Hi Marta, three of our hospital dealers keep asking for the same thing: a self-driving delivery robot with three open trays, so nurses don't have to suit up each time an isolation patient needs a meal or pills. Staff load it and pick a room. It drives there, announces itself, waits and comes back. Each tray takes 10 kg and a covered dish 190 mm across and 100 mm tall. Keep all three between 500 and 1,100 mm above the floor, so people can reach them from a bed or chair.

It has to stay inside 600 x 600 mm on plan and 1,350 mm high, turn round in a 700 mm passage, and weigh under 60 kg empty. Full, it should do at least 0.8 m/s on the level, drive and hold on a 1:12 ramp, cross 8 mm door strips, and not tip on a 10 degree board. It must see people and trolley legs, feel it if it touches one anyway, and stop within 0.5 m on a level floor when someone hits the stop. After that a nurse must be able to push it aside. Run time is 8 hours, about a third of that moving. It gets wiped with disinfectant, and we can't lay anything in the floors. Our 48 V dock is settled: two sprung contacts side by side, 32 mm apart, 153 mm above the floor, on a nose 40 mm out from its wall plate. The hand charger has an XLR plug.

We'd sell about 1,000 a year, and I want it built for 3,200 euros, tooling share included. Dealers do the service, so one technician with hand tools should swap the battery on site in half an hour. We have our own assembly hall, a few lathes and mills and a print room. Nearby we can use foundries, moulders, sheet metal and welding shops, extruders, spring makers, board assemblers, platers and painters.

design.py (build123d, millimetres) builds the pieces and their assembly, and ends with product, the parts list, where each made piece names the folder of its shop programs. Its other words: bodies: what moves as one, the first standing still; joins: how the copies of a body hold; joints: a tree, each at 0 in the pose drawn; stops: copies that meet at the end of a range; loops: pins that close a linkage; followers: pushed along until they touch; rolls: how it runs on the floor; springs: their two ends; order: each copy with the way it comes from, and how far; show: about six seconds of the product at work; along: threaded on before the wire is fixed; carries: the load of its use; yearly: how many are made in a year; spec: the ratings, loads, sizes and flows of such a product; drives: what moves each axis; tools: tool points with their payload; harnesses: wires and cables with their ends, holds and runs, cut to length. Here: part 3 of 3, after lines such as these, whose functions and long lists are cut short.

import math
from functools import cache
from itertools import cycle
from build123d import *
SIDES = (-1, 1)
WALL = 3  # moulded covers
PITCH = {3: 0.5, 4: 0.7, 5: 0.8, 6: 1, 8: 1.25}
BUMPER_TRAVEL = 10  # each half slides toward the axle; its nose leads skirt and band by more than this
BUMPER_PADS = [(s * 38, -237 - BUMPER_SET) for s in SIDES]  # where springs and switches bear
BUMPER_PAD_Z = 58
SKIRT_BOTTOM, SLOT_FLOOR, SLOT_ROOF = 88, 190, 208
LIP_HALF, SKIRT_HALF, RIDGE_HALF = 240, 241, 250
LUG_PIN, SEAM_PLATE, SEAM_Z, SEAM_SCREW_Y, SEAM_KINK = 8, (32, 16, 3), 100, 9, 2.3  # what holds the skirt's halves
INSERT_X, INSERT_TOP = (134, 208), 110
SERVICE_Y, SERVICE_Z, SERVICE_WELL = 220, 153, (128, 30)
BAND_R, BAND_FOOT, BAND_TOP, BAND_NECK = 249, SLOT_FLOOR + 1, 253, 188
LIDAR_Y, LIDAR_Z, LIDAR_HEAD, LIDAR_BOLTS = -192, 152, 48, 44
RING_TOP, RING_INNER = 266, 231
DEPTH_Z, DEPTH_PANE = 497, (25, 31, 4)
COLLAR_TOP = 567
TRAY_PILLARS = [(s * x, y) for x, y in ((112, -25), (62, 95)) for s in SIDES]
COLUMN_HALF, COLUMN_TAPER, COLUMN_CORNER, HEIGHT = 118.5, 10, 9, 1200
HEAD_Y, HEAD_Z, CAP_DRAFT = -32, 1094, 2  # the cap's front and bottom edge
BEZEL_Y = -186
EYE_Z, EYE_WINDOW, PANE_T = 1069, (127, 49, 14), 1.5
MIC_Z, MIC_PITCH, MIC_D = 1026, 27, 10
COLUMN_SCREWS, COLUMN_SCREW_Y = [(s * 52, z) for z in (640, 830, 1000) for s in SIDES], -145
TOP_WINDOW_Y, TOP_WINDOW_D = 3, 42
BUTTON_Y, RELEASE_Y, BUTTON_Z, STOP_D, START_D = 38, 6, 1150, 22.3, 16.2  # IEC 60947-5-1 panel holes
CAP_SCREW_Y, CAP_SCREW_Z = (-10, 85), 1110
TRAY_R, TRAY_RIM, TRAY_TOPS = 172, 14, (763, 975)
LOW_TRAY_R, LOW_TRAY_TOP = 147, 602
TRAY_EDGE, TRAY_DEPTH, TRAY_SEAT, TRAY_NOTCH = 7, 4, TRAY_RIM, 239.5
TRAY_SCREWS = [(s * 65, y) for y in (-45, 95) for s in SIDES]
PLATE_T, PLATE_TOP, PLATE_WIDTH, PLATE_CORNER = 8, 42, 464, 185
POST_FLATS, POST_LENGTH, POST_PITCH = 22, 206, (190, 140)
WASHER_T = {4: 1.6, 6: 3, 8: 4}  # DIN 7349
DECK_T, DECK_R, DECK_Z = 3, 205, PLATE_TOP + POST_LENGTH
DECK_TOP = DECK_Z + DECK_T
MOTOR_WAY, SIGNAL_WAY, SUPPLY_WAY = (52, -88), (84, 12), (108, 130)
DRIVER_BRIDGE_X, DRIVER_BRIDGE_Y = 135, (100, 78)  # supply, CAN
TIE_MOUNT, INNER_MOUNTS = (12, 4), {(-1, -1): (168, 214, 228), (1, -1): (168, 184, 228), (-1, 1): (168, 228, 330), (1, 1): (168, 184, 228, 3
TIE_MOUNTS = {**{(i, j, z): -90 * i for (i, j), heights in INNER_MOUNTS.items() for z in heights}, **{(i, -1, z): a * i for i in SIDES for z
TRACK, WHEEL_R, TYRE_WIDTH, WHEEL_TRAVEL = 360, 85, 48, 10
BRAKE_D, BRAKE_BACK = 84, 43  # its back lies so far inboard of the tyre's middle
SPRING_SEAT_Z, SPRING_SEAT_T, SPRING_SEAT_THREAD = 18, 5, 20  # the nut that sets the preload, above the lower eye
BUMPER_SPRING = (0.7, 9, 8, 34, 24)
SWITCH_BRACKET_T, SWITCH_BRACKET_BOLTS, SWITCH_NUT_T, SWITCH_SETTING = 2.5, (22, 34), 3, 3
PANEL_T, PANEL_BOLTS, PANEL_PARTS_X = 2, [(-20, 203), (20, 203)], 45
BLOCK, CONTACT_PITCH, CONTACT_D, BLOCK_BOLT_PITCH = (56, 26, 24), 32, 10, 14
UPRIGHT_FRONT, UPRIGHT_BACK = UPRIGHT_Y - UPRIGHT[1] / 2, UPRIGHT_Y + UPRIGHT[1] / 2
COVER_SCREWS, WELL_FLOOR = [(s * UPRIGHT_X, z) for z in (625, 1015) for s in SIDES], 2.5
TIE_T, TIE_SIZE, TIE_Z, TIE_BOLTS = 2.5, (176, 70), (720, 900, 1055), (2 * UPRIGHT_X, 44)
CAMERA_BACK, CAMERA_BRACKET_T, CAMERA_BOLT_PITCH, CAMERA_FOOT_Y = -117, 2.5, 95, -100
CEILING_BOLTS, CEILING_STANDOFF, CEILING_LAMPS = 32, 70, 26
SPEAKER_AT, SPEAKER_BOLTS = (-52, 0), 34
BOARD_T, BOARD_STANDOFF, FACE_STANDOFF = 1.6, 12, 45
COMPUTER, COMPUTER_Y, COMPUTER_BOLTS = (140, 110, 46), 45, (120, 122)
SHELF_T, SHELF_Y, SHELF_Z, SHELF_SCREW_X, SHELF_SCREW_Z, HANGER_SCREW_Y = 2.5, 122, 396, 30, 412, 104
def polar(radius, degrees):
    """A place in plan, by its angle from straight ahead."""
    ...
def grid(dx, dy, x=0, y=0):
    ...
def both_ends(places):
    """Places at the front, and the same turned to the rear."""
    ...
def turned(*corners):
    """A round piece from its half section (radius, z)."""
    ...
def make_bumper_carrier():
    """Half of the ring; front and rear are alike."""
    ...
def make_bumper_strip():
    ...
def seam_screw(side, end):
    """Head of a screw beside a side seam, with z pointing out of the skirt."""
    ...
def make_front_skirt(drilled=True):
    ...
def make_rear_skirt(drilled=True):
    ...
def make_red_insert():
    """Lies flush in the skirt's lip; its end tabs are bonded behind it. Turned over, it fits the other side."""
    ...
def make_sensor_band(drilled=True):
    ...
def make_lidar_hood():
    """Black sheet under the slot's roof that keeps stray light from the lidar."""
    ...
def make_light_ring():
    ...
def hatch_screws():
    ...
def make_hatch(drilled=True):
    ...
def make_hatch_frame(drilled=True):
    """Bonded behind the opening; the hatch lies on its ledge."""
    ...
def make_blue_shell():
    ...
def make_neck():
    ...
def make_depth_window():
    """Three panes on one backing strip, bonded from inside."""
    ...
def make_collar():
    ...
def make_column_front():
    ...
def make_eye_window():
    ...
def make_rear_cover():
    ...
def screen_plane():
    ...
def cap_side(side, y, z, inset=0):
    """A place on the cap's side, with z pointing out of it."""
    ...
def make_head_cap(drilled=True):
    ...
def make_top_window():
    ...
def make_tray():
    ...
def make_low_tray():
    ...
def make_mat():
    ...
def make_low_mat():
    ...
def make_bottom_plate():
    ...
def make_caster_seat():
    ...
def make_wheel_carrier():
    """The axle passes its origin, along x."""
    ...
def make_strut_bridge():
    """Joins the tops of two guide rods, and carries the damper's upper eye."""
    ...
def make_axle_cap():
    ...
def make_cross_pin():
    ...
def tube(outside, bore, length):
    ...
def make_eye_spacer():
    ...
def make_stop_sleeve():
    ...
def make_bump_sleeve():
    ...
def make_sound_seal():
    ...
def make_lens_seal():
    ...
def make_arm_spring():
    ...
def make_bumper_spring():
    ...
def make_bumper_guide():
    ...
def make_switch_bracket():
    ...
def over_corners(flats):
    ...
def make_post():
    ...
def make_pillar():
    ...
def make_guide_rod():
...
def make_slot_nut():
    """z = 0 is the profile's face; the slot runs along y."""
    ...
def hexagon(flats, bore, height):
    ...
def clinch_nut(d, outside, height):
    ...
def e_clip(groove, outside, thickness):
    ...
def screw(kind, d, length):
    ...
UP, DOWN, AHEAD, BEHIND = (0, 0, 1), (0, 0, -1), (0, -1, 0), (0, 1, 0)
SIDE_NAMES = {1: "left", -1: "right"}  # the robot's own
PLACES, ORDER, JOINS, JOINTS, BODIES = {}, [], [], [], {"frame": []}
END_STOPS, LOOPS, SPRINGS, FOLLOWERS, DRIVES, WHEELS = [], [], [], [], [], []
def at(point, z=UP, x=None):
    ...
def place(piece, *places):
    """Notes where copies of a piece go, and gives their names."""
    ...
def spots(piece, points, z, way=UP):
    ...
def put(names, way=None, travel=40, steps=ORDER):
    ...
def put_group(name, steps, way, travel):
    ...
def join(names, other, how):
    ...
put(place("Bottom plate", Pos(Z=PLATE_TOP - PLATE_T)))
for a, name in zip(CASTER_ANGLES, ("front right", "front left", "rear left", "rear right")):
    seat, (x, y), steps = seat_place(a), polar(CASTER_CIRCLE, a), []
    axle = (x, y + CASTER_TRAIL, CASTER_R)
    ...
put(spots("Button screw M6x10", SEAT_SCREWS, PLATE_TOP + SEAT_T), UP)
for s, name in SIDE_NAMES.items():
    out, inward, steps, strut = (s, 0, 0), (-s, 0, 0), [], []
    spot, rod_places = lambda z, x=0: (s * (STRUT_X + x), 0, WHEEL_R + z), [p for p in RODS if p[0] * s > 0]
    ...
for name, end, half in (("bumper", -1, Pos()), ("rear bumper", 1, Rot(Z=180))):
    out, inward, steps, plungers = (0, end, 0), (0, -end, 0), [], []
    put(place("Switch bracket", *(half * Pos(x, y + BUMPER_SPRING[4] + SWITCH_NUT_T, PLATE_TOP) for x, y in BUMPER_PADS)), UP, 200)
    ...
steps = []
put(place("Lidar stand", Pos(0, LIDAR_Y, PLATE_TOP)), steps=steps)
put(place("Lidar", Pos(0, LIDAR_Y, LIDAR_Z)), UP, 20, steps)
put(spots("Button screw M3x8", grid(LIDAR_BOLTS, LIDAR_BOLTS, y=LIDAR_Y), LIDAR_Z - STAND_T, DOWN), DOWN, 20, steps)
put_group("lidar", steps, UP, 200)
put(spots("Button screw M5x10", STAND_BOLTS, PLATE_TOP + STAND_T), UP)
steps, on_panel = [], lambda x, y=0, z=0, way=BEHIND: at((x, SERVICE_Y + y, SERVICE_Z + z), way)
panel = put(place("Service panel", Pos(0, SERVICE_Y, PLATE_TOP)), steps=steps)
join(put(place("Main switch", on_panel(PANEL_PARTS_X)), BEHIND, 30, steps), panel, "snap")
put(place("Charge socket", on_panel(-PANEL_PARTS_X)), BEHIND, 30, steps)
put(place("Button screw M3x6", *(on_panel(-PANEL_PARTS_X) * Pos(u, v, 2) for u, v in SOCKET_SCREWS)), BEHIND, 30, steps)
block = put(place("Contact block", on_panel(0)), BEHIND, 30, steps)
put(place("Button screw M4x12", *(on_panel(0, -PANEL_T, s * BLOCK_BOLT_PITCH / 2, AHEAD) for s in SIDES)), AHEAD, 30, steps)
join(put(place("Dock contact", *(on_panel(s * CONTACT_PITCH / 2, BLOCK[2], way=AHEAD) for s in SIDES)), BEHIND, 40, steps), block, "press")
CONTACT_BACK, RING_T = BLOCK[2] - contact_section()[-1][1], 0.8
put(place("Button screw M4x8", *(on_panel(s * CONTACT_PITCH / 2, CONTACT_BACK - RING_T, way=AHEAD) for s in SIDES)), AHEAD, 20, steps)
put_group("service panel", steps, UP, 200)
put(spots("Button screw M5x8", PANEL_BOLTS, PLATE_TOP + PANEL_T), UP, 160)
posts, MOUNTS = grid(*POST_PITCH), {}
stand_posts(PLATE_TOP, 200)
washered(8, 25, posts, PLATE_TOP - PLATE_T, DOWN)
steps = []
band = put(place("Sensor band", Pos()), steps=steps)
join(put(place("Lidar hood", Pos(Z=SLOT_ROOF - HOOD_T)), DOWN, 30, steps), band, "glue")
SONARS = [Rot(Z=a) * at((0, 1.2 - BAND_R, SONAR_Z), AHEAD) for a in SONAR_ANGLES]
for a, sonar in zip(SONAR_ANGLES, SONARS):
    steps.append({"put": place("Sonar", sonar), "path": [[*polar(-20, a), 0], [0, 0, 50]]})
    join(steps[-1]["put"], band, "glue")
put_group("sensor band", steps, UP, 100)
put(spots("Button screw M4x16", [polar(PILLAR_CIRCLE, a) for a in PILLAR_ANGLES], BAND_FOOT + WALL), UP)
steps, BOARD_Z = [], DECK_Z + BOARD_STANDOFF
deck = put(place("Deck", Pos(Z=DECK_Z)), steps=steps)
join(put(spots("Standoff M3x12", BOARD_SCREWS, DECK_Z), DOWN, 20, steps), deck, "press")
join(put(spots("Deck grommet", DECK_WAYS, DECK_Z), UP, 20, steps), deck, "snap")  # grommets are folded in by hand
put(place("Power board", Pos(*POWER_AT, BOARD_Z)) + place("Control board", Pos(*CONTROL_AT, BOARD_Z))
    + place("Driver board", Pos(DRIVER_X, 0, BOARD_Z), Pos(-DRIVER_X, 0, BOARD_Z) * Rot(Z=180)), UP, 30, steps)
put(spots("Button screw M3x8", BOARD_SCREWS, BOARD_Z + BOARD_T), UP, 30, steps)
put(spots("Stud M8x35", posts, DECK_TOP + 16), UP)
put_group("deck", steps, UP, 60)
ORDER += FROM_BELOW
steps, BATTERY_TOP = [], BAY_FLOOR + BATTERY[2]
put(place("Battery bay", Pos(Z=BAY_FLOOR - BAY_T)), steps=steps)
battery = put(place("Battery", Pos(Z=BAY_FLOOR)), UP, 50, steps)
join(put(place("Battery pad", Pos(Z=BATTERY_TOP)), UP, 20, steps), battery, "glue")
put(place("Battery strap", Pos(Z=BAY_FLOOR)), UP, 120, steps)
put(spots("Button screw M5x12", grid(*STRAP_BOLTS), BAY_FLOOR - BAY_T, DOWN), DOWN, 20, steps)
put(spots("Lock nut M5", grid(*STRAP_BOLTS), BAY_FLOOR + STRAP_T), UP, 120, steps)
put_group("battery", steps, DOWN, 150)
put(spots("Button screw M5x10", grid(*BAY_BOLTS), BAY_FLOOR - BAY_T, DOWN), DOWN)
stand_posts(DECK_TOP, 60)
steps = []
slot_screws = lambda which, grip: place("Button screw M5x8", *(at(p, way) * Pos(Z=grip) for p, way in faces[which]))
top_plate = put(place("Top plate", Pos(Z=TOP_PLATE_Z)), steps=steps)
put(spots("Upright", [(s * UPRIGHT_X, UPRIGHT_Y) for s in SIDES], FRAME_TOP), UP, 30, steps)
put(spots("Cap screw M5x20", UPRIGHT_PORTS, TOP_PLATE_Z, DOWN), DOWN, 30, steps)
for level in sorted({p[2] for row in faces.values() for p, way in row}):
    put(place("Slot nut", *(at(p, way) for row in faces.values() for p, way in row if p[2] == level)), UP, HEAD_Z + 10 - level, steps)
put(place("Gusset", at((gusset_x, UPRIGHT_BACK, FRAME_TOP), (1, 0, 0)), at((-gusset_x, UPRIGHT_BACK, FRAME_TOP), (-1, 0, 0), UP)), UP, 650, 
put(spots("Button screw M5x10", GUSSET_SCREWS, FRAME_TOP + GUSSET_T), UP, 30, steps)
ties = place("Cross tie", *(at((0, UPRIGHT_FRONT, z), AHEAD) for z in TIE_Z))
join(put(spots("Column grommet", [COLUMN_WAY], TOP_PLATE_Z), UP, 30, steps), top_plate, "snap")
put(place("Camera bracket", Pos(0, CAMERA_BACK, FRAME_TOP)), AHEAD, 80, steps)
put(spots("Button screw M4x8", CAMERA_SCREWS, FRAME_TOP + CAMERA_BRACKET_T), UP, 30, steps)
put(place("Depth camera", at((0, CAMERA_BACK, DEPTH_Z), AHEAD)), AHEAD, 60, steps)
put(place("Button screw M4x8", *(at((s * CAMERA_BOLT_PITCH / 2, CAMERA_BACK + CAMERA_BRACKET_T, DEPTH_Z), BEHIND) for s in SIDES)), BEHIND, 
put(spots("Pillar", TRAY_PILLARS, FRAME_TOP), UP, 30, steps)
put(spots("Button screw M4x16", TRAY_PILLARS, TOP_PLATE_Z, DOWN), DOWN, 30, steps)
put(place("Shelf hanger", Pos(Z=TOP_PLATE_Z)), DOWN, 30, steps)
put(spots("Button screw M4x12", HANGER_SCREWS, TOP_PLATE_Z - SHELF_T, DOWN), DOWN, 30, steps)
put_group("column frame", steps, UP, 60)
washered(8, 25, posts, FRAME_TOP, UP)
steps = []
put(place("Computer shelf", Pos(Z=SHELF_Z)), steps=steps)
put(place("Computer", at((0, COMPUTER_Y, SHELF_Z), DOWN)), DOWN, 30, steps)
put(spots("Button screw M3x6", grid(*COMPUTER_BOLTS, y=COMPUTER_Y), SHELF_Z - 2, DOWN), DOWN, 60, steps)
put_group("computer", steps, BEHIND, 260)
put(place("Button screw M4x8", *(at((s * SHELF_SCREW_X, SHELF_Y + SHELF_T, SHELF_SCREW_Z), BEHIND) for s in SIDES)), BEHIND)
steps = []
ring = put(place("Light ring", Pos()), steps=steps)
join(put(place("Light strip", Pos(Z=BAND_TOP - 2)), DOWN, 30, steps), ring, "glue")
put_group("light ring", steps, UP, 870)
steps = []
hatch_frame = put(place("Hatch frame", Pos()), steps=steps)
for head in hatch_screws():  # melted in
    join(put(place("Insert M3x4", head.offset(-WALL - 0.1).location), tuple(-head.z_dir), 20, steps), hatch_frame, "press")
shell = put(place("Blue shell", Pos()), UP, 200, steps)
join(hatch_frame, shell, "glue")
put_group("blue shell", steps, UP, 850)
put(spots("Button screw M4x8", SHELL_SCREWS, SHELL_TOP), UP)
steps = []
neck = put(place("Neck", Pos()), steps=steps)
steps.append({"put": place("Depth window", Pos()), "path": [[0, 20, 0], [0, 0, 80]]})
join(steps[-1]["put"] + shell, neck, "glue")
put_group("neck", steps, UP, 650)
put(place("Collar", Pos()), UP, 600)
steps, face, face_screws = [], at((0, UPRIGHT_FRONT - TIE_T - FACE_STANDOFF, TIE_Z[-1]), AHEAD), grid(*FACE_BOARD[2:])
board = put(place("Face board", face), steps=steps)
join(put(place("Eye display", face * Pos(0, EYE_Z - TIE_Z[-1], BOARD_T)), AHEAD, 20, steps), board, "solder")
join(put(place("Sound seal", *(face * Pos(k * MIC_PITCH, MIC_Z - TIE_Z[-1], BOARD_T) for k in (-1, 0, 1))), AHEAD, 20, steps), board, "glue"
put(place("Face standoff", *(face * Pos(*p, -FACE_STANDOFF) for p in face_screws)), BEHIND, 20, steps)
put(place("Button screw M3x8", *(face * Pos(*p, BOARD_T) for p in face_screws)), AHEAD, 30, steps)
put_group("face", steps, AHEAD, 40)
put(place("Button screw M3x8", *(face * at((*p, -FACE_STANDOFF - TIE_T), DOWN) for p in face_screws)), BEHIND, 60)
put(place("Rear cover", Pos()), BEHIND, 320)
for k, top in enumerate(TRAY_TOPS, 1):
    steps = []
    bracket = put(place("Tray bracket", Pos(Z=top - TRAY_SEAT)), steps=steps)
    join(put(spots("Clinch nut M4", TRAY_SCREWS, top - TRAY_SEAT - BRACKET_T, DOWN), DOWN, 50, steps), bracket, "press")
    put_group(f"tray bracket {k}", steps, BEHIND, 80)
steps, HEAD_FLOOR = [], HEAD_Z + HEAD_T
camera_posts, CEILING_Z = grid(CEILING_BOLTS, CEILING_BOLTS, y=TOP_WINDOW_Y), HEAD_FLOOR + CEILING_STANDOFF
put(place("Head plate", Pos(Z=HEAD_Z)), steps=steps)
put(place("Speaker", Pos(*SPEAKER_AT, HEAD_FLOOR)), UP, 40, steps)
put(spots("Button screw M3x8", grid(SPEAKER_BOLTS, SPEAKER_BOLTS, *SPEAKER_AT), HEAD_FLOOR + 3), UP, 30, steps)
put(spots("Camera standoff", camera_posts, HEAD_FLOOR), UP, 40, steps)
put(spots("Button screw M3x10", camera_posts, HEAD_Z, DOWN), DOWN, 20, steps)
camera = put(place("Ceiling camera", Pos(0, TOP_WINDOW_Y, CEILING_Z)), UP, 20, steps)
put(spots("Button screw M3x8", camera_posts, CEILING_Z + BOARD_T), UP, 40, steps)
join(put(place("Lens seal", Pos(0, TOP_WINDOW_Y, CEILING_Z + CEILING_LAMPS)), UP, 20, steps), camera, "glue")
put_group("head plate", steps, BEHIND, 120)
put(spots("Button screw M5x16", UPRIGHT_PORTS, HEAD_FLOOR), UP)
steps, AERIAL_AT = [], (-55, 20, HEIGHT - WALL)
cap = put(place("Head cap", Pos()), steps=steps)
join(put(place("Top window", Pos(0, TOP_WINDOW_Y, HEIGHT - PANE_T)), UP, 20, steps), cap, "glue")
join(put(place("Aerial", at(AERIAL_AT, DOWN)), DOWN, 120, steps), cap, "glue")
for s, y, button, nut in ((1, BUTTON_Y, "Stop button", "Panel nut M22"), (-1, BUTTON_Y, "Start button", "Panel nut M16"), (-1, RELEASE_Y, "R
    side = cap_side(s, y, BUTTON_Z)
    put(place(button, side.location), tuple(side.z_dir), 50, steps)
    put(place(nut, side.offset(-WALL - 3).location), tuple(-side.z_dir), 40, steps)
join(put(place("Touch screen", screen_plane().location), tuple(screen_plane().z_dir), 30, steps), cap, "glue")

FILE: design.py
ORDER += [{"group": "head cap", "steps": steps}, {"put": ["@head cap"], "path": [[0, 0, 3], [0, 180, 0]]}]  # it slides in high, and is lowered onto the lens seal
for s in SIDES:
    put(place("Button screw M4x8", *(cap_side(s, y, CAP_SCREW_Z).location for y in CAP_SCREW_Y)), tuple(cap_side(s, 0, 0).z_dir))
# The cap's plugs are mated in the open, ahead of it, before the column front goes on
steps = []
front = put(place("Column front", Pos()), steps=steps)
join(put(place("Eye window", at((0, BEZEL_Y + PANE_T, EYE_Z), AHEAD)), AHEAD, 20, steps), front, "glue")
join(put(place("Sound mesh", at((0, BEZEL_Y + WALL, MIC_Z), BEHIND)), BEHIND, 120, steps), front, "glue")
put_group("column front", steps, AHEAD, 200)
put(place("Plastic screw 4.2x13", *(at((x, COLUMN_SCREW_Y + WELL_FLOOR, z), BEHIND) for x, z in COLUMN_SCREWS)), BEHIND, 80)
put(place("Low tray", Pos(Z=LOW_TRAY_TOP)), BEHIND, 300)
put(spots("Button screw M4x16", TRAY_PILLARS, COLLAR_TOP + WALL), UP, 60)
join(put(place("Low mat", Pos(Z=LOW_TRAY_TOP - TRAY_DEPTH)), UP, 20), ["Low tray-1"], "rests")
for top in TRAY_TOPS:
    tray = put(place("Tray", Pos(Z=top)), UP, 30)
    put(spots("Sunk screw M4x16", TRAY_SCREWS, top - TRAY_DEPTH), UP, 20)
    join(put(place("Mat", Pos(Z=top - TRAY_DEPTH)), UP, 20), tray, "rests")


# Service covers: the skirt for bumper, running gear, lidar and switches; the hatch for boards, fuses and computer
steps = []
skirt = put(place("Front skirt", Pos()), steps=steps)
join(put(place("Red insert", Pos(), Pos(Z=SKIRT_BOTTOM + INSERT_TOP) * Rot(Y=180)), DOWN, 30, steps), skirt, "glue")
put(place("Seam plate", *(Rot(Z=a) * Pos(LIP_HALF - WALL, 0, SEAM_Z) for a in (0, 180))), DOWN, 30, steps)
for head in (seam_screw(s, -1) for s in SIDES):
    put(place("Sunk screw M3x6", head.location), tuple(head.z_dir), 20, steps)
put_group("front skirt", steps, AHEAD, 280)
put(place("Rear skirt", Rot(Z=180)), BEHIND, 280)
put(place("Hatch", Pos()), BEHIND, 120)
for size, heads in (("Sunk screw M3x6", [seam_screw(s, 1) for s in SIDES]), ("Sunk screw M3x8", hatch_screws())):
    for head in heads:
        put(place(size, head.location), tuple(head.z_dir), 20)

# ---------------------------------------------------------------- wiring
# 48 V: pack and 10 A fuse; through the main switch and an inrush limiter 1.2 A to the converters.
# Motors, 7.5 A fuse: through stop relays K1 and K2 in series and a precharge resistor, which K3 bridges, 3.2 A to each driver board and its hub motor.
#   Each driver makes the supply of its gates, logic, Hall sensors and encoder from this. A diode leads braking current past the open relays into the pack.
# Brakes, 1 A fuse: through the second poles of K1, K2 and K3, 0.2 A to each coil, by way of its driver board. Without current they hold.
#   While the release button is held it feeds them straight from the pack, so that the robot can be pushed.
#   At 5% charge the power board shuts down its converters, and with them the relays; the rest is kept for this.
# 12 V, 3 A fuse: 2.1 A to the computer, which feeds lidar, both cameras and the face board over USB.
# 12 V B, 2 A fuse: 1.3 A to touch screen, light strip and relay coils.
# 5 V, 1 A fuse: control board, sonars and bumper switches.
# Stop button: one contact breaks K1's coil, the other K2's; either cuts both drives and sets both brakes at once, without software.
#   The control board reads both channels and the voltage behind each relay before it starts.
# Charging: socket or dock contacts, a diode and a sense line each, 5 A fuse, 2 A into the pack; either locks the drives.
#   The lidar finds the dock; the robot turns and backs onto it at 0.2 m/s, behind its rear sonars and bumper.
HARNESSES = []
POWER, CONTROL = "Power board-1", "Control board-1"


def on_board(board, number, **more):
    return {"board": board, "ref": f"J{number}", **more}


def on_unit(copy, by, point, out, row=(1, 0, 0), **more):
    return {"on": copy, "by": by, "at": list(point), "out": list(out), "row": list(row), **more}


def tie(copy, point, along):
    return {"tie": copy, "at": list(point), "along": list(along)}


def tape(copy, point, along):
    return {"by": "tape", "on": copy, "at": list(point), "along": list(along)}


def post_tie(i, j, z, bundle):
    """On the mount of the post in corner (i, j)."""
    mount, flat = MOUNTS[i, j, z]
    return tie(mount, (flat * Pos(Z=TIE_MOUNT[1] + bundle / 2 + 0.3)).position, flat.x_axis.direction)


def inline(by, point, out, mate):
    return {"by": by, "at": list(point), "out": list(out), "row": [1, 0, 0], "mates": mate}


def straight_through(nets, size, amps, a="a", b="b"):
    colours = cycle(("red", "yellow", "green", "blue", "white", "orange", "brown", "violet", "grey"))
    return [[net, f"{a}.{k}", f"{b}.{k}", f"{size} {'black' if net == 'GND' else next(colours)}", amps] for k, net in enumerate(nets, 1)]


def harness(name, after, ends, holds, runs, **conductors):
    """Each run is a row of ends, holds and points; the cut lengths go between them."""
    lengths, laid = iter(CUT_LENGTHS.get(name, ())), []
    for cover, *row in runs:
        via = [item for stop in row[:-1] for item in ([stop, next(lengths, 0)] if isinstance(stop, str) else [list(stop)])] + row[-1:]
        laid.append({"via": via, "cover": cover} if cover else via)
    HARNESSES.append({"name": name, "after": after, "ends": ends, "holds": holds, "runs": laid, **conductors})


def lead(name, after, a, b, way, cover=None, **conductors):
    holds = {f"tie{k}": stop for k, stop in enumerate(way) if isinstance(stop, dict)}
    harness(name, after, {"a": a, "b": b}, holds, [[cover, "a", *(f"tie{k}" if isinstance(stop, dict) else stop for k, stop in enumerate(way)), "b"]], **conductors)


# Free lengths between ends and holds, in the order of the runs
CUT_LENGTHS = {
    "Left motor": [155, 180, 120, 95], "Left driver supply": [115, 180], "Left driver CAN": [145, 180], "Right motor": [155, 180, 100, 115],
    "Right driver supply": [245, 180], "Right driver CAN": [145, 140], "Sonar 1": [130, 165], "Sonar 2": [190, 155], "Sonar 3": [130, 160],
    "Sonar 4": [145, 145], "Sonar 5": [145, 145], "Bumper switch 1": [65, 170, 205], "Bumper switch 2": [65, 170, 190], "Bumper switch 3": [65, 170, 180],
    "Bumper switch 4": [65, 170, 190], "Battery": [270, 180], "Main switch": [315], "Charging": [55, 90, 100, 320], "Control link": [75],
    "Computer supply": [140], "Computer serial": [115, 120], "Lidar": [140, 145, 300], "Depth camera": [295, 150], "Light strip": [125],
    "Column": [95, 110, 130, 150, 170, 520, 190, 160, 40, 150, 160, 90, 90, 105], "Cap": [135, 100], "Screen network": [90], "Release button": [65],
    "Screen sound": [125], "Speaker": [105], "Start button": [55], "Aerial": [85],
}
BASE_WIRED, FRAME_UP, HEAD_UP, CAP_WIRED = f"Tie mount-{len(TIE_MOUNTS)}", "@computer", "@head plate", "Touch screen-1"
computer_port = lambda by, x: on_unit("Computer-1", by, (x, COMPUTER_Y + COMPUTER[1] / 2, SHELF_Z - 18), BEHIND, UP if by == "USB-A" else (1, 0, 0))
MOTOR_NETS, SENSOR_NETS = ["U", "V", "W", "BRAKE", "GND"], ["+5V", "GND", "HALL_U", "HALL_V", "HALL_W", "ENC_A", "ENC_B"]
DRIVER_NETS, FACE_NETS = ["MOTOR", "GND", "BRAKE"], ["+5V", "D-", "D+", "GND"]
LINK_NETS = ["+5V", "GND", "ENABLE_A", "ENABLE_B", "BYPASS", "LIGHT", "V_PACK", "V_MID", "V_MOTOR", "V_BRAKE", "V_STOP_A", "V_STOP_B", "PLUGGED", "DOCKED"]
HEAD_NETS, RELEASE_NETS = ["+12VB", "GND", "+12VB", "STOP_A", "STOP_B", "SINK_B"], ["BRAKE_FEED", "BRAKE"]

for k, (s, name) in enumerate(SIDE_NAMES.items(), 1):
    driver, (x, y) = f"Driver board-{k}", MOTOR_WAY
    harness(name.title() + " motor", BASE_WIRED,
            {"motor": on_unit(f"Hub brake-{k}", "lead", (s * (TRACK / 2 - BRAKE_BACK + 7), 0, WHEEL_R + BRAKE_D / 2), UP, pitch=0.5),
             "phases": on_board(driver, 2), "sensors": on_board(driver, 3)},
            {"post": post_tie(s, -1, 198, 7), "fork": post_tie(s, -1, 315, 7)},
            [["sleeve", "motor", (s * 144, -18, 178), (s * 138, -60, 196), "post", (s * x, y, DECK_Z), (s * 56, -68, 302), "fork"],
             [None, "fork", (s * 130, s * 10 - 22, 318), "phases"], [None, "fork", (s * 126, -s * 6 - 34, 306), "sensors"]],
            wires=straight_through(MOTOR_NETS, "AWG18 silicone", 4, "phases", "motor")[:3] + straight_through(MOTOR_NETS, "AWG22 silicone", 0.2, "phases", "motor")[3:]
            + [[net, start, f"motor.{pin}", size, amps] for pin, (net, start, _, size, amps) in enumerate(straight_through(SENSOR_NETS, "AWG26 flex", 0.05, "sensors"), 6)])
    lead(name.title() + " driver supply", BASE_WIRED, on_board(POWER, 3 + k), on_board(driver, 1),
         [*([(0, 90, 312)] if s < 0 else []), (s * 90, 100, 304), tie("Deck-1", (s * DRIVER_BRIDGE_X, DRIVER_BRIDGE_Y[0], DECK_TOP + 4), (s, 0, 0)), (s * 184, 70, 290), (s * 188, 28, 314)],
         "twisted", wires=straight_through(DRIVER_NETS, "AWG16 silicone", 3.2)[:2] + straight_through(DRIVER_NETS, "AWG22 silicone", 0.2)[2:])
    lead(name.title() + " driver CAN", BASE_WIRED, on_board(CONTROL, 1 + k), on_board(driver, 4),
         [(s * 64, 70, 296), (s * 96, 90, 274), tie("Deck-1", (s * DRIVER_BRIDGE_X, DRIVER_BRIDGE_Y[1], DECK_TOP + 1.3), (s, 0, 0)), (s * 170, 66, 290), (s * 180, 25 - 15 * s, 304)],
         "twisted", wires=straight_through(["CANH", "CANL", "GND"], "AWG26", 0.05))

signal_way = lambda i, dx, dy: [(i * (SIGNAL_WAY[0] + dx), SIGNAL_WAY[1] + dy, z) for z in (DECK_Z - 6, DECK_Z + 30)]
for k, (sonar, (i, j, z, dx)) in enumerate(zip(SONARS, ((-1, -1, 228, 2), (-1, -1, 214, -4), (1, -1, 228, 2), (1, 1, 228, 2), (-1, 1, 228, 2))), 1):
    lead(f"Sonar {k}", BASE_WIRED, on_unit(f"Sonar-{k}", "JST PH 4", (sonar * Pos(Z=-19.5)).position, -sonar.z_axis.direction, sonar.x_axis.direction),
         on_board(CONTROL, 4 + k, keyed="numbered label"), [post_tie(i, j, z, 3.5), *signal_way(i, dx, 7 * j)], "sleeve",
         wires=straight_through(["+5V", f"TRIG{k}", f"ECHO{k}", "GND"], "AWG26", 0.02))
for k, (x, y) in enumerate(both_ends(BUMPER_PADS), 1):
    i, j = (1 if v > 0 else -1 for v in (x, y))
    lead(f"Bumper switch {k}", BASE_WIRED, on_unit(f"Bumper switch-{k}", "lead", (x, y - j * (BUMPER_SPRING[4] + 20), BUMPER_PAD_Z), (0, -j, 0), pitch=1.2),
         on_board(CONTROL, 9 + k, keyed="numbered label"),
         [tape("Bottom plate-1", (i * 42, j * 140, PLATE_TOP + 1.5), BEHIND), (i * 60, j * 108, 80), (i * 76, j * 98, 150), post_tie(i, j, 168, 2.5), *signal_way(i, -3, 2 * j)],
         "twisted", wires=straight_through([f"BUMP{k}", "GND"], "AWG26", 0.01))

# The pack's lead lies in a loop, so that it follows the pack out below the plate and is unplugged there
lead("Battery", BASE_WIRED, on_unit("Battery-1", "XT30", (55, 70, BATTERY_TOP), UP), on_board(POWER, 1),
     [(48, 58, 200), (12, 66, 205), (14, 98, 172), (60, 102, 160), tie("Post-4", (POST_PITCH[0] / 2, (POST_PITCH[1] + over_corners(POST_FLATS)) / 2 + 3.3, 204), UP), (106, 124, 250), (92, 133, 312)],
     wires=straight_through(["GND", "BAT"], "AWG16 silicone", 8))
lead("Main switch", BASE_WIRED, on_unit("Main switch-1", "spade 4.8", (PANEL_PARTS_X, SERVICE_Y - 17.1, SERVICE_Z), AHEAD, pitch=7), on_board(POWER, 2),
     [(44, 150, 155), (70, 128, 185), (106, 135, 235), (106, 137, 285), (74, 162, 315)],
     wires=[["FUSED", "a.1", "b.1", "AWG16 silicone red", 1.2], ["SWITCHED", "a.2", "b.2", "AWG16 silicone orange", 1.2]])
contact = lambda k, s: on_unit(f"Dock contact-{k}", "ring M4", (s * CONTACT_PITCH / 2, SERVICE_Y + CONTACT_BACK, SERVICE_Z), DOWN, AHEAD)
harness("Charging", BASE_WIRED,
        {"socket": on_unit("Charge socket-1", "solder", (-PANEL_PARTS_X, SERVICE_Y - 20, SERVICE_Z), AHEAD, pitch=8), "plus": contact(1, -1), "minus": contact(2, 1), "board": on_board(POWER, 3)},
        {"fork": {"at": [-28, 152, 156], "along": [-0.3, -0.9, 0.3]}},
        [[None, "socket", "fork"], [None, "plus", (-18, 196, 124), "fork"], [None, "minus", (10, 196, 124), "fork"],
         ["sleeve", "fork", (-66, 124, 190), (-104, 128, 236), (-104, 134, 290), (-44, 166, 318), "board"]],
        wires=[*straight_through(["CHARGE", "GND"], "AWG20", 2, "socket", "board"), ["DOCK", "plus.1", "board.3", "AWG20 red", 2], ["GND", "minus.1", "board.4", "AWG20 black", 2]])
lead("Control link", BASE_WIRED, on_board(POWER, 7), on_board(CONTROL, 1), [(0, 66, 300)], wires=straight_through(LINK_NETS, "AWG26", 0.2))
lead("Computer supply", FRAME_UP, on_board(POWER, 6), computer_port("JST XH 2", -60), [(-68, 142, 350)], "twisted", wires=straight_through(["+12V", "GND"], "AWG22", 2.1))
lead("Computer serial", FRAME_UP, on_board(CONTROL, 4), computer_port("JST XH 3", 58), [(50, 20, 304), post_tie(1, 1, 320, 2.5), (72, 128, 350)], "twisted",
     wires=straight_through(["TX", "RX", "GND"], "AWG26", 0.01))
lead("Lidar", FRAME_UP, on_unit("Lidar-1", "mould", (0, LIDAR_Y + 28, LIDAR_Z + 16), BEHIND), computer_port("USB-A", 38),
     [(20, -112, 170), post_tie(1, -1, 184, 4), post_tie(1, 1, 184, 4), (112, 128, 232), (112, 134, 290), (66, 156, 362)], cables=[{"kind": "USB cable", "d": 3.8, "from": "a", "to": "b", "amps": 0.6}])
lead("Depth camera", FRAME_UP, on_unit("Depth camera-1", "USB-C", (0, CAMERA_BACK, DEPTH_Z), BEHIND), computer_port("USB-A", 20),
     [(4, -74, 488), (9, -64, 455), (44, -30, 355), post_tie(1, 1, 334, 4), (48, 148, 350)], cables=[{"kind": "USB cable", "d": 3.8, "from": "a", "to": "b", "amps": 0.6}])
lead("Light strip", "@light ring", on_unit("Light strip-1", "lead", (*polar(RING_INNER + 1.6, 195), BAND_TOP - 2), DOWN, pitch=1.5), on_board(POWER, 9),
     [(*polar(224, 195), 236), (*polar(212, 195), 262), (-44, 190, 295)], wires=straight_through(["+12VB", "LAMP"], "AWG24", 0.6))

# The head cap is wired on the bench; its four leads end in inline sockets just ahead of its open front
screen_port = lambda by, x: on_unit("Touch screen-1", by, screen_plane().from_local_coords((-x, 26, -16)), -screen_plane().z_dir)
button_end = lambda copy, by, s, depth, y=BUTTON_Y: on_unit(copy, by, cap_side(s, y, BUTTON_Z, depth).origin, -cap_side(s, 0, 0).z_dir, BEHIND, pitch=4)
TRUNK_Y, PLUG_Y = UPRIGHT_FRONT + 6.5, HEAD_Y - 16
CAP_PLUG, NET_PLUG = ("Micro-Fit 2x3", (44, PLUG_Y, 1124)), ("RJ45", (28, PLUG_Y, 1150))
RELEASE_PLUG, SPEAKER_PLUG = ("Micro-Fit 2x1", (-40, PLUG_Y, 1150)), ("JST SM 2", (-32, PLUG_Y, 1122))
harness("Column", FRAME_UP,
        {"power": on_board(POWER, 8), "brakes": on_board(POWER, 10), "net": computer_port("RJ45", -38), "usb": computer_port("USB-A", -18), "sound": computer_port("USB-A", 0),
         "face": on_board("Face board-1", 1), "camera": on_unit("Ceiling camera-1", "mould", (0, TOP_WINDOW_Y - 8, CEILING_Z), DOWN),
         "cap": inline(*CAP_PLUG, AHEAD, "Cap.plug"), "panel": inline(*NET_PLUG, AHEAD, "Screen network.a"), "release": inline(*RELEASE_PLUG, AHEAD, "Release button.a")},
        {"foot": post_tie(-1, 1, 330, 11), **{f"tie{k}": tie(f"Cross tie-{k}", (0, TRUNK_Y, z), UP) for k, z in enumerate(TIE_Z, 1)},
         "crown": {"at": [0, TRUNK_Y + 2, HEAD_Z], "along": list(UP)}},
        [[None, "power", (-73, 104, 322), "foot"], [None, "brakes", (-76, 112, 322), "foot"], [None, "net", (-62, 140, 352), "foot"], [None, "usb", (-50, 148, 352), "foot"],
         [None, "sound", (-40, 154, 350), "foot"],
         ["braid", "foot", (-56, -20, 348), (-9, -54, 460), (-8, -92, 535), (0, -116, 600), "tie1", "tie2", "tie3", "crown"],
         [None, "tie2", (-24, -138, 975), "face"], [None, "crown", (0, -80, 1126), (0, -24, 1132), "camera"], [None, "crown", "panel"], [None, "crown", "cap"], [None, "crown", "release"]],
        wires=[*straight_through(HEAD_NETS, "AWG22", 0.6, "power", "cap"), ["BRAKE_FEED", "brakes.1", "release.1", "AWG24 red", 0.4], ["BRAKE", "brakes.4", "release.2", "AWG24 yellow", 0.4]],
        cables=[{"kind": "Cat6 slim", "d": 4, "from": "net", "to": "panel"}, {"kind": "USB cable", "d": 3.8, "from": "usb", "to": "camera", "amps": 0.4},
                {"kind": "USB cable", "d": 3.8, "from": "sound", "to": "face", "amps": 0.4}])
harness("Cap", CAP_WIRED,
        {"plug": inline(*CAP_PLUG, BEHIND, "Column.cap"), "supply": screen_port("JST XH 2", 56), "stop": button_end("Stop button-1", "solder", 1, 36)}, {},
        [[None, "plug", (54, 30, 1122), "supply"], [None, "plug", (36, 16, 1130), "stop"]],
        wires=[[net, start, f"supply.{pin}" if pin < 3 else f"stop.{pin - 2}", size, amps]
               for pin, (net, start, _, size, amps) in enumerate(straight_through(HEAD_NETS, "AWG22", 0.6, "plug"), 1)])
lead("Screen network", CAP_WIRED, inline(*NET_PLUG, BEHIND, "Column.panel"), screen_port("RJ45", 28), [], cables=[{"kind": "Cat6 slim", "d": 4, "from": "a", "to": "b"}])
lead("Release button", CAP_WIRED, inline(*RELEASE_PLUG, BEHIND, "Column.release"), button_end("Release button-1", "solder", -1, 24, RELEASE_Y), [],
     wires=straight_through(RELEASE_NETS, "AWG24", 0.4))
lead("Screen sound", CAP_WIRED, inline(*SPEAKER_PLUG, BEHIND, "Speaker.b"), screen_port("JST PH 2", -24), [(-28, 20, 1130)], "twisted", wires=straight_through(["SPK+", "SPK-"], "AWG26", 0.5))
lead("Speaker", HEAD_UP, on_unit("Speaker-1", "lead", (*SPEAKER_AT, HEAD_FLOOR + 17), UP, pitch=1.5), inline(*SPEAKER_PLUG, AHEAD, "Screen sound.a"),
     [(-52, -24, 1130), (-48, -70, 1122)], "twisted", wires=straight_through(["SPK+", "SPK-"], "AWG26", 0.5))
lead("Start button", CAP_WIRED, button_end("Start button-1", "solder", -1, 24), screen_port("JST GH 2", -40), [], wires=straight_through(["WAKE", "GND"], "AWG28", 0.01))
lead("Aerial", CAP_WIRED, on_unit("Aerial-1", "mould", (AERIAL_AT[0], AERIAL_AT[1], AERIAL_AT[2] - 1), DOWN), screen_port("mould", -58), [(-56, 36, 1166)],
     cables=[{"kind": "coax", "d": 1.2, "from": "a", "to": "b"}])  # it ends in a U.FL plug inside the panel's case


if __name__ == "__main__":
    copies = lambda name, piece: [where * piece for where in PLACES[name]]
    assembly = Compound(children=[
        *copies("Bumper carrier", make_bumper_carrier()),  # Bumper carrier
        *copies("Bumper strip", make_bumper_strip()),  # Bumper strip
        *copies("Front skirt", make_front_skirt()),  # Front skirt
        *copies("Rear skirt", make_rear_skirt()),  # Rear skirt
        *copies("Red insert", make_red_insert()),  # Red insert
        *copies("Sensor band", make_sensor_band()),  # Sensor band
        *copies("Lidar hood", make_lidar_hood()),  # Lidar hood
        *copies("Light ring", make_light_ring()),  # Light ring
        *copies("Blue shell", make_blue_shell()),  # Blue shell
        *copies("Hatch", make_hatch()),  # Hatch
        *copies("Hatch frame", make_hatch_frame()),  # Hatch frame
        *copies("Neck", make_neck()),  # Neck
        *copies("Depth window", make_depth_window()),  # Depth window
        *copies("Collar", make_collar()),  # Collar
        *copies("Column front", make_column_front()),  # Column front
        *copies("Eye window", make_eye_window()),  # Eye window
        *copies("Rear cover", make_rear_cover()),  # Rear cover
        *copies("Head cap", make_head_cap()),  # Head cap
        *copies("Top window", make_top_window()),  # Top window
        *copies("Tray", make_tray()),  # Tray
        *copies("Low tray", make_low_tray()),  # Low tray
        *copies("Mat", make_mat()),  # Mat
        *copies("Low mat", make_low_mat()),  # Low mat
        *copies("Bottom plate", make_bottom_plate()),  # Bottom plate
        *copies("Caster seat", make_caster_seat()),  # Caster seat
        *copies("Wheel carrier", make_wheel_carrier()),  # Wheel carrier
        *copies("Guide rod", make_guide_rod()),  # Guide rod
        *copies("Strut bridge", make_strut_bridge()),  # Strut bridge
        *copies("Axle cap", make_axle_cap()),  # Axle cap
        *copies("Eye spacer", make_eye_spacer()),  # Eye spacer
        *copies("Stop sleeve", make_stop_sleeve()),  # Stop sleeve
        *copies("Bump sleeve", make_bump_sleeve()),  # Bump sleeve
        *copies("Arm spring", make_arm_spring()),  # Arm spring
        *copies("Bumper spring", make_bumper_spring()),  # Bumper spring
        *copies("Bumper guide", make_bumper_guide()),  # Bumper guide
        *copies("Switch bracket", make_switch_bracket()),  # Switch bracket
        *copies("Post", make_post()),  # Post
        *copies("Pillar", make_pillar()),  # Pillar
        *copies("Battery bay", make_battery_bay()),  # Battery bay
        *copies("Battery strap", make_battery_strap()),  # Battery strap
        *copies("Battery pad", make_battery_pad()),  # Battery pad
        *copies("Seam plate", make_seam_plate()),  # Seam plate
        *copies("Lidar stand", make_lidar_stand()),  # Lidar stand
        *copies("Service panel", make_service_panel()),  # Service panel
        *copies("Contact block", make_contact_block()),  # Contact block
        *copies("Dock contact", make_dock_contact()),  # Dock contact
        *copies("Deck", make_deck()),  # Deck
        *copies("Top plate", make_top_plate()),  # Top plate
        *copies("Computer shelf", make_computer_shelf()),  # Computer shelf
        *copies("Shelf hanger", make_shelf_hanger()),  # Shelf hanger
        *copies("Upright", make_upright()),  # Upright
        *copies("Gusset", make_gusset()),  # Gusset
        *copies("Cross tie", make_cross_tie()),  # Cross tie
        *copies("Tray bracket", make_tray_bracket()),  # Tray bracket
        *copies("Head plate", make_head_plate()),  # Head plate
        *copies("Camera bracket", make_camera_bracket()),  # Camera bracket
        *copies("Sound seal", make_sound_seal()),  # Sound seal
        *copies("Lens seal", make_lens_seal()),  # Lens seal
        *copies("Power board", make_power_board()),  # Power board
        *copies("Control board", make_control_board()),  # Control board
        *copies("Driver board", make_driver_board()),  # Driver board
        *copies("Face board", make_face_board()),  # Face board
        *copies("Cross pin", make_cross_pin()),  # Cross pin
        *copies("Spring seat", make_spring_seat()),  # Spring seat
        *copies("Hub stator", make_hub_stator()),  # Hub stator
        *copies("Hub core", make_hub_core()),  # Hub core
        *copies("Hub back iron", make_hub_back_iron()),  # Hub back iron
        *copies("Hub shell", make_hub_shell()),  # Hub shell
        *copies("Hub cover", make_hub_cover()),  # Hub cover
        *copies("Hub magnets", make_hub_magnets()),  # Hub magnets
        *copies("Hub tyre", make_hub_tyre()),  # Hub tyre
        *copies("Hub brake", make_hub_brake()),  # Hub brake
        *copies("Hub brake lining", make_hub_brake_lining()),  # Hub brake lining
        *copies("Linear bearing", make_linear_bearing()),  # Linear bearing
        *copies("Caster plate", make_caster_plate()),  # Caster plate
        *copies("Caster fork", make_caster_fork()),  # Caster fork
        *copies("Caster wheel", make_caster_wheel()),  # Caster wheel
        *copies("Damper body", make_damper_body()),  # Damper body
        *copies("Damper rod", make_damper_rod()),  # Damper rod
        *copies("Bumper switch", make_bumper_switch()),  # Bumper switch
        *copies("Switch plunger", make_switch_plunger()),  # Switch plunger
        *copies("Battery", make_battery()),  # Battery
        *copies("Lidar", make_lidar()),  # Lidar
        *copies("Sonar", make_sonar()),  # Sonar
        *copies("Light strip", make_light_strip()),  # Light strip
        *copies("Depth camera", make_depth_camera()),  # Depth camera
        *copies("Ceiling camera", make_ceiling_camera()),  # Ceiling camera
        *copies("Computer", make_computer()),  # Computer
        *copies("Touch screen", make_touch_screen()),  # Touch screen
        *copies("Eye display", make_eye_display()),  # Eye display
        *copies("Sound mesh", make_sound_mesh()),  # Sound mesh
        *copies("Speaker", make_speaker()),  # Speaker
        *copies("Aerial", make_aerial()),  # Aerial
        *copies("Stop button", make_stop_button()),  # Stop button
        *copies("Start button", make_start_button()),  # Start button
        *copies("Release button", make_start_button()),  # Release button
        *copies("Charge socket", make_charge_socket()),  # Charge socket
        *copies("Main switch", make_main_switch()),  # Main switch
        *copies("Deck grommet", make_deck_grommet()),  # Deck grommet
        *copies("Column grommet", make_column_grommet()),  # Column grommet
        *copies("Tie mount", make_tie_mount()),  # Tie mount
        *copies("Slot nut", make_slot_nut()),  # Slot nut
        *copies("Hub bearing inner ring", make_hub_inner_ring()),  # Hub bearing inner ring
        *copies("Hub bearing outer ring", make_hub_outer_ring()),  # Hub bearing outer ring
        *copies("Lock nut M5", hexagon(8, 5, 6.2)),  # Lock nut M5
        *copies("Thin nut M6x0.75", hexagon(10, 6, SWITCH_NUT_T)),  # Thin nut M6x0.75
        *copies("Clinch nut M4", clinch_nut(4, 7.9, 2)),  # Clinch nut M4
        *copies("Insert M3x4", turned((1.5, -4), (2, -4), (2, 0), (1.5, 0))),  # Insert M3x4
        *copies("Lock nut M6", hexagon(10, 6, 7)),  # Lock nut M6
        *copies("Panel nut M16", hexagon(19, 16, 3)),  # Panel nut M16
        *copies("Panel nut M22", hexagon(26, 22, 3)),  # Panel nut M22
        *copies("Camera standoff", hexagon(5.5, 3, CEILING_STANDOFF)),  # Camera standoff
        *copies("E-clip 5", e_clip(5, 11, 0.7)),  # E-clip 5
        *copies("Dowel 6x35", turned((0, 0), (3, 0, 0.6), (3, 35, 0.6), (0, 35))),  # Dowel 6x35
        *copies("Wide washer M4", tube(12, 4.3, WASHER_T[4])),  # Wide washer M4
        *copies("Wide washer M6", tube(17, 6.4, WASHER_T[6])),  # Wide washer M6
        *copies("Wide washer M8", tube(21, 8.4, WASHER_T[8])),  # Wide washer M8
        *copies("Standoff M3x12", tube(4.2, 3, BOARD_STANDOFF)),  # Standoff M3x12
        *copies("Face standoff", hexagon(5.5, 3, FACE_STANDOFF)),  # Face standoff
        *copies("Stud M8x35", screw("stud", 8, 35)),  # Stud M8x35
        *copies("Plastic screw 4.2x13", screw("pan", 4.2, 13)),  # Plastic screw 4.2x13
        *copies("Button screw M3x6", screw("button", 3, 6)),  # Button screw M3x6
        *copies("Button screw M3x8", screw("button", 3, 8)),  # Button screw M3x8
        *copies("Button screw M3x10", screw("button", 3, 10)),  # Button screw M3x10
        *copies("Button screw M4x8", screw("button", 4, 8)),  # Button screw M4x8
        *copies("Button screw M4x12", screw("button", 4, 12)),  # Button screw M4x12
        *copies("Button screw M4x16", screw("button", 4, 16)),  # Button screw M4x16
        *copies("Button screw M4x40", screw("button", 4, 40)),  # Button screw M4x40
        *copies("Button screw M5x8", screw("button", 5, 8)),  # Button screw M5x8
        *copies("Button screw M5x10", screw("button", 5, 10)),  # Button screw M5x10
        *copies("Button screw M5x12", screw("button", 5, 12)),  # Button screw M5x12
        *copies("Button screw M5x16", screw("button", 5, 16)),  # Button screw M5x16
        *copies("Button screw M6x10", screw("button", 6, 10)),  # Button screw M6x10
        *copies("Button screw M6x16", screw("button", 6, 16)),  # Button screw M6x16
        *copies("Button screw M8x25", screw("button", 8, 25)),  # Button screw M8x25
        *copies("Cap screw M5x20", screw("cap", 5, 20)),  # Cap screw M5x20
        *copies("Cap screw M6x25", screw("cap", 6, 25)),  # Cap screw M6x25
        *copies("Sunk screw M3x6", screw("sunk", 3, 6)),  # Sunk screw M3x6
        *copies("Sunk screw M3x8", screw("sunk", 3, 8)),  # Sunk screw M3x8
        *copies("Sunk screw M4x16", screw("sunk", 4, 16)),  # Sunk screw M4x16
    ])

# Made pieces: material and finish
MADE = {
    "Bumper carrier": ("ABS", "#d8d8d2 plastic"),
    "Bumper strip": ("rubber EPDM", "black rubber"),
    "Front skirt": ("ABS", "white plastic"),
    "Rear skirt": ("ABS", "white plastic"),
    "Red insert": ("PC", "#7a1c28 plastic"),
    "Sensor band": ("ABS", "white plastic"),
    "Lidar hood": ("ABS", "black plastic"),
    "Light ring": ("acrylic", "#7a6cf0 plastic"),
    "Blue shell": ("ABS", "#1470b4 paint"),
    "Hatch": ("ABS", "#1470b4 paint"),
    "Hatch frame": ("ABS", "black plastic"),
    "Neck": ("ABS", "#1470b4 paint"),
    "Depth window": ("acrylic", "black plastic"),
    "Collar": ("ABS", "white plastic"),
    "Column front": ("ABS", "white plastic"),
    "Eye window": ("acrylic", "#06061c plastic"),
    "Rear cover": ("ABS", "white plastic"),
    "Head cap": ("ABS", "white plastic"),
    "Top window": ("acrylic", "black plastic"),
    "Tray": ("ABS", "white plastic"),
    "Low tray": ("ABS", "white plastic"),
    "Mat": ("silicone", "#66728c rubber"),
    "Low mat": ("silicone", "#66728c rubber"),
    "Bottom plate": ("mild steel S235", "black paint"),
    "Caster seat": ("mild steel S235", "zinc steel"),
    "Wheel carrier": ("aluminium 6061-T6", "aluminium"),
    "Guide rod": ("hardened shaft steel", "steel"),
    "Strut bridge": ("mild steel S235", "zinc steel"),
    "Axle cap": ("mild steel S235", "zinc steel"),
    "Eye spacer": ("acetal (POM)", "white plastic"),
    "Stop sleeve": ("rubber NR", "black rubber"),
    "Bump sleeve": ("rubber NR", "black rubber"),
    "Arm spring": ("spring steel", "red paint"),
    "Bumper spring": ("stainless steel 304", "stainless steel"),
    "Bumper guide": ("brass C360", "brass"),
    "Switch bracket": ("steel DC01", "zinc steel"),
    "Post": ("aluminium 6061-T6", "aluminium"),
    "Pillar": ("aluminium 6061-T6", "aluminium"),
    "Battery bay": ("steel DC01", "zinc steel"),
    "Battery strap": ("steel DC01", "zinc steel"),
    "Battery pad": ("foam", "black rubber"),
    "Seam plate": ("mild steel S235", "zinc steel"),
    "Lidar stand": ("mild steel S235", "black paint"),
    "Service panel": ("steel DC01", "black paint"),
    "Contact block": ("acetal (POM)", "black plastic"),
    "Dock contact": ("brass C360", "nickel"),
    "Deck": ("mild steel S235", "zinc steel"),
    "Top plate": ("aluminium 6061-T6", "aluminium"),
    "Computer shelf": ("steel DC01", "zinc steel"),
    "Shelf hanger": ("steel DC01", "zinc steel"),
    "Upright": ("aluminium 6063-T6", "aluminium"),
    "Gusset": ("mild steel S235", "zinc steel"),
    "Cross tie": ("mild steel S235", "zinc steel"),
    "Tray bracket": ("mild steel S235", "white paint"),
    "Head plate": ("aluminium 3003-H14", "white paint"),
    "Camera bracket": ("steel DC01", "zinc steel"),
    "Sound seal": ("foam", "black rubber"),
    "Lens seal": ("foam", "black rubber"),
    "Power board": ("FR4", "green plastic"),
    "Control board": ("FR4", "green plastic"),
    "Driver board": ("FR4", "green plastic"),
    "Face board": ("FR4", "black plastic"),
}


def unit(name, finish, material, grams, *threads):
    return {"bought": name, "finish": finish, "material": material, "grams": grams, **({"threads": list(threads)} if threads else {})}


def thread(d, start, end, point=(0, 0), male=False, pitch=None):
    return {"male": male, "d": d, "pitch": pitch or PITCH[d], "from": [*point, start], "to": [*point, end]}


MOTOR = "brushless hub motor 48 V 150 W, 170 mm, with Hall sensors, 1024-line encoder and spring-applied brake 5 N m"
CASTER, DAMPER = "swivel castor 64 mm, ball race, 400 N", "oil damper, 114 mm between eyes, 40 mm stroke"
SWITCH, STEEL, ALLOY = "plunger limit switch M6x0.75, normally closed, trips at 1.5 mm, 10.5 mm stroke, 24 V 0.1 A", "steel C45", "aluminium A380"
STANDARD = {"Button": "ISO7380", "Cap": "ISO4762", "Sunk": "ISO10642", "Stud": "ISO4026", "Plastic": "TAPPING", "Lock": "ISO7040",
            "E-clip": "DIN6799", "Dowel": "ISO2338", "Standoff": "STANDOFF", "Thin": "ISO4035", "Clinch": "CLINCH", "Insert": "INSERT"}
BOUGHT = {
    "Hub stator": unit(MOTOR, "steel", STEEL, 500),
    "Hub core": unit(MOTOR, "steel", "electrical steel M400-50A", 1000),
    "Hub back iron": unit(MOTOR, "steel", "mild steel S235", 200),
    "Hub shell": unit(MOTOR, "aluminium", ALLOY, 400),
    "Hub cover": unit(MOTOR, "aluminium", ALLOY, 190),
    "Hub magnets": unit(MOTOR, "nickel", STEEL, 200),
    "Hub tyre": unit(MOTOR, "black rubber", "rubber", 480),
    "Hub brake": unit(MOTOR, "zinc steel", STEEL, 700),
    "Hub brake lining": unit(MOTOR, "#4a4038 plastic", "bakelite", 15),
    "Hub bearing inner ring": unit(MOTOR, "steel", "bearing steel 100Cr6", 12),
    "Hub bearing outer ring": unit(MOTOR, "steel", "bearing steel 100Cr6", 27),
    "Linear bearing": unit("linear ball bearing LMK16LUU", "steel", "bearing steel 100Cr6", 160),
    "Caster plate": unit(CASTER, "zinc steel", "mild steel S235", 150),
    "Caster fork": unit(CASTER, "zinc steel", "mild steel S235", 130),
    "Caster wheel": unit(CASTER, "dark grey rubber", "TPU", 90),
    "Damper body": unit(DAMPER, "black paint", STEEL, 110),
    "Damper rod": unit(DAMPER, "chrome", STEEL, 55, thread(SPRING_SEAT_THREAD, SPRING_SEAT_Z + 8, SPRING_SEAT_Z - 3, male=True, pitch=1)),
    "Spring seat": unit("self-locking ring nut M20x1", "blackened steel", STEEL, 13, thread(SPRING_SEAT_THREAD, 0, SPRING_SEAT_T, pitch=1)),
    "Bumper switch": unit(SWITCH, "black plastic", "PA6", 5, thread(6, -SWITCH_BRACKET_T - SWITCH_NUT_T, 9, male=True, pitch=0.75)),
    "Switch plunger": unit(SWITCH, "steel", "stainless steel 304", 1),
    "Battery": unit("lithium-ion battery pack 48 V 12 Ah, with BMS protection, 15 A fuse and thermistor", "#24468c plastic", "ABS", 4200),
    "Lidar": unit("lidar 25 m, USB 5 V 3 W", "black plastic", "PC", 180, *(thread(3, 0, 7, p) for p in grid(LIDAR_BOLTS, LIDAR_BOLTS))),
    "Sonar": unit("ultrasonic ranging module 40 kHz 5 V", "#202020 plastic", "ABS", 9),
    "Light strip": unit("LED strip blue 12 V 7 W, self-adhesive", "#3030ff plastic", "PET", 30),
    "Depth camera": unit("stereo depth camera USB-C 5 V 3 W", "black paint", ALLOY, 115, *(thread(4, 0, 8, (s * CAMERA_BOLT_PITCH / 2, 0)) for s in SIDES)),
    "Ceiling camera": unit("infrared camera module 120 degrees with lamps, USB 5 V 2 W", "black plastic", "ABS", 30),
    "Computer": unit("fanless navigation computer 12 V 15 W", "dark grey paint", ALLOY, 900),
    "Touch screen": unit("7 inch touch panel computer 1024 x 600 with radio and amplifier, 12 V 6 W", "#101018 plastic", "ABS", 340),
    "Eye display": unit("LED dot-matrix display 48 x 16, blue, diffused face, SPI, 5 V 1.5 W", "#101018 plastic", "ABS", 35),
    "Sound mesh": unit("water-repellent acoustic mesh, self-adhesive", "black plastic", "PET", 0.2),
    "Speaker": unit("loudspeaker 40 mm 4 ohm 3 W", "black plastic", "ABS", 40),
    "Aerial": unit("2.4 GHz antenna, self-adhesive", "black plastic", "PET", 2),
    "Stop button": unit("emergency stop button 22 mm, latching, two normally closed contacts, 24 V 3 A", "red plastic", "PA6", 35, thread(22, 0, -12, male=True, pitch=1)),
    "Start button": unit("push button 16 mm 24 V 1 A", "stainless steel", "stainless steel 304", 15, thread(16, 0, -12, male=True, pitch=1)),
    "Release button": unit("push button 16 mm 60 V 1 A, momentary", "stainless steel", "stainless steel 304", 15, thread(16, 0, -12, male=True, pitch=1)),
    "Charge socket": unit("XLR charging socket, 3 poles, latchless, 125 V 15 A", "nickel", "zinc", 25),
    "Main switch": {"bought": "SWITCH rocker"},
    "Panel nut M16": unit("panel nut M16x1", "nickel", "brass C360", 3, thread(16, 0, 3, pitch=1)),
    "Panel nut M22": unit("panel nut M22x1", "nickel", "brass C360", 5, thread(22, 0, 3, pitch=1)),
    "Deck grommet": unit("rubber grommet for a 32 mm hole", "black rubber", "rubber", 4),
    "Column grommet": unit("rubber grommet for a 44 mm hole", "black rubber", "rubber", 7),
    "Tie mount": unit("cable tie mount 12 x 12, self-adhesive", "white plastic", "PA6", 0.3),
    "Cross pin": unit("grooved clevis pin 6 x 43, tempered", "zinc steel", "alloy steel 42CrMo4", 10),
    "Slot nut": unit("T-slot nut M5, slot 6", "zinc steel", "mild steel S235", 2.5, thread(5, -0.5, -5.5)),
    "Camera standoff": unit("hexagon spacer M3 x 70, female", "brass", "brass C360", 12, thread(3, 0, 8), thread(3, CEILING_STANDOFF, CEILING_STANDOFF - 8)),
    "Face standoff": unit("hexagon spacer M3 x 45, female", "brass", "brass C360", 8, thread(3, 0, 8), thread(3, FACE_STANDOFF, FACE_STANDOFF - 8)),
    "Wide washer M4": unit("heavy washer DIN 7349, 4.3 x 12 x 1.6", "zinc steel", "mild steel S235", 1.2),
    "Wide washer M6": unit("heavy washer DIN 7349, 6.4 x 17 x 3", "zinc steel", "mild steel S235", 4.6),
    "Wide washer M8": unit("heavy washer DIN 7349, 8.4 x 21 x 4", "zinc steel", "mild steel S235", 9.1),
    **{name: {"bought": f"{STANDARD[name.split()[0]]} {name.split()[-1]}"} for name in PLACES if name.split()[0] in STANDARD},
}
TRAYS = [("Low tray-1", LOW_TRAY_TOP), ("Tray-1", TRAY_TOPS[0]), ("Tray-2", TRAY_TOPS[1])]
SWIVELS = [j["name"] for j in JOINTS if j["name"].endswith("swivel")]

product = {
    "name": "Three-tray hospital delivery robot",
    "yearly": 1000,
    "pieces": {**{name: {"folder": name.lower().replace(" ", "_"), "material": material, "finish": finish} for name, (material, finish) in MADE.items()}, **BOUGHT},
    "bodies": BODIES,
    "joins": JOINS,
    "joints": JOINTS,
    "stops": END_STOPS,
    "loops": LOOPS,
    "springs": SPRINGS,
    "followers": FOLLOWERS,
    "drives": DRIVES,
    "rolls": {"along": list(AHEAD), "wheels": WHEELS},  # it also steers, by running its two wheels at different speeds
    "tools": [{"on": tray, "at": [0, 30, top - TRAY_DEPTH], "payload_kg": 10} for tray, top in TRAYS],
    "carries": [{"on": [tray], "newtons": 100} for tray, top in TRAYS],
    "harnesses": HARNESSES,
    "order": ORDER,
    "show": [{"light": True, "seconds": 0.4},
             {"move": {"roll": 500}, "seconds": 1.4},
             {"move": {"roll": 600, "left carrier": WHEEL_TRAVEL, "right carrier": WHEEL_TRAVEL}, "seconds": 0.4},
             {"move": {"roll": 700, "left carrier": 0, "right carrier": 0}, "seconds": 0.4},
             {"move": {"roll": 900}, "seconds": 0.7},
             {"move": {"bumper": BUMPER_TRAVEL}, "seconds": 0.3},
             {"move": {"bumper": 0, **{name: 180 for name in SWIVELS}}, "seconds": 0.7},
             {"move": {"roll": 500}, "seconds": 2},
             {"move": {"rear bumper": BUMPER_TRAVEL}, "seconds": 0.3},
             {"move": {"rear bumper": 0}, "seconds": 0.3}],
    "spec": {"size": [510, 521, HEIGHT], "grams": 50000, "volts": 48, "run_hours": 8},
}
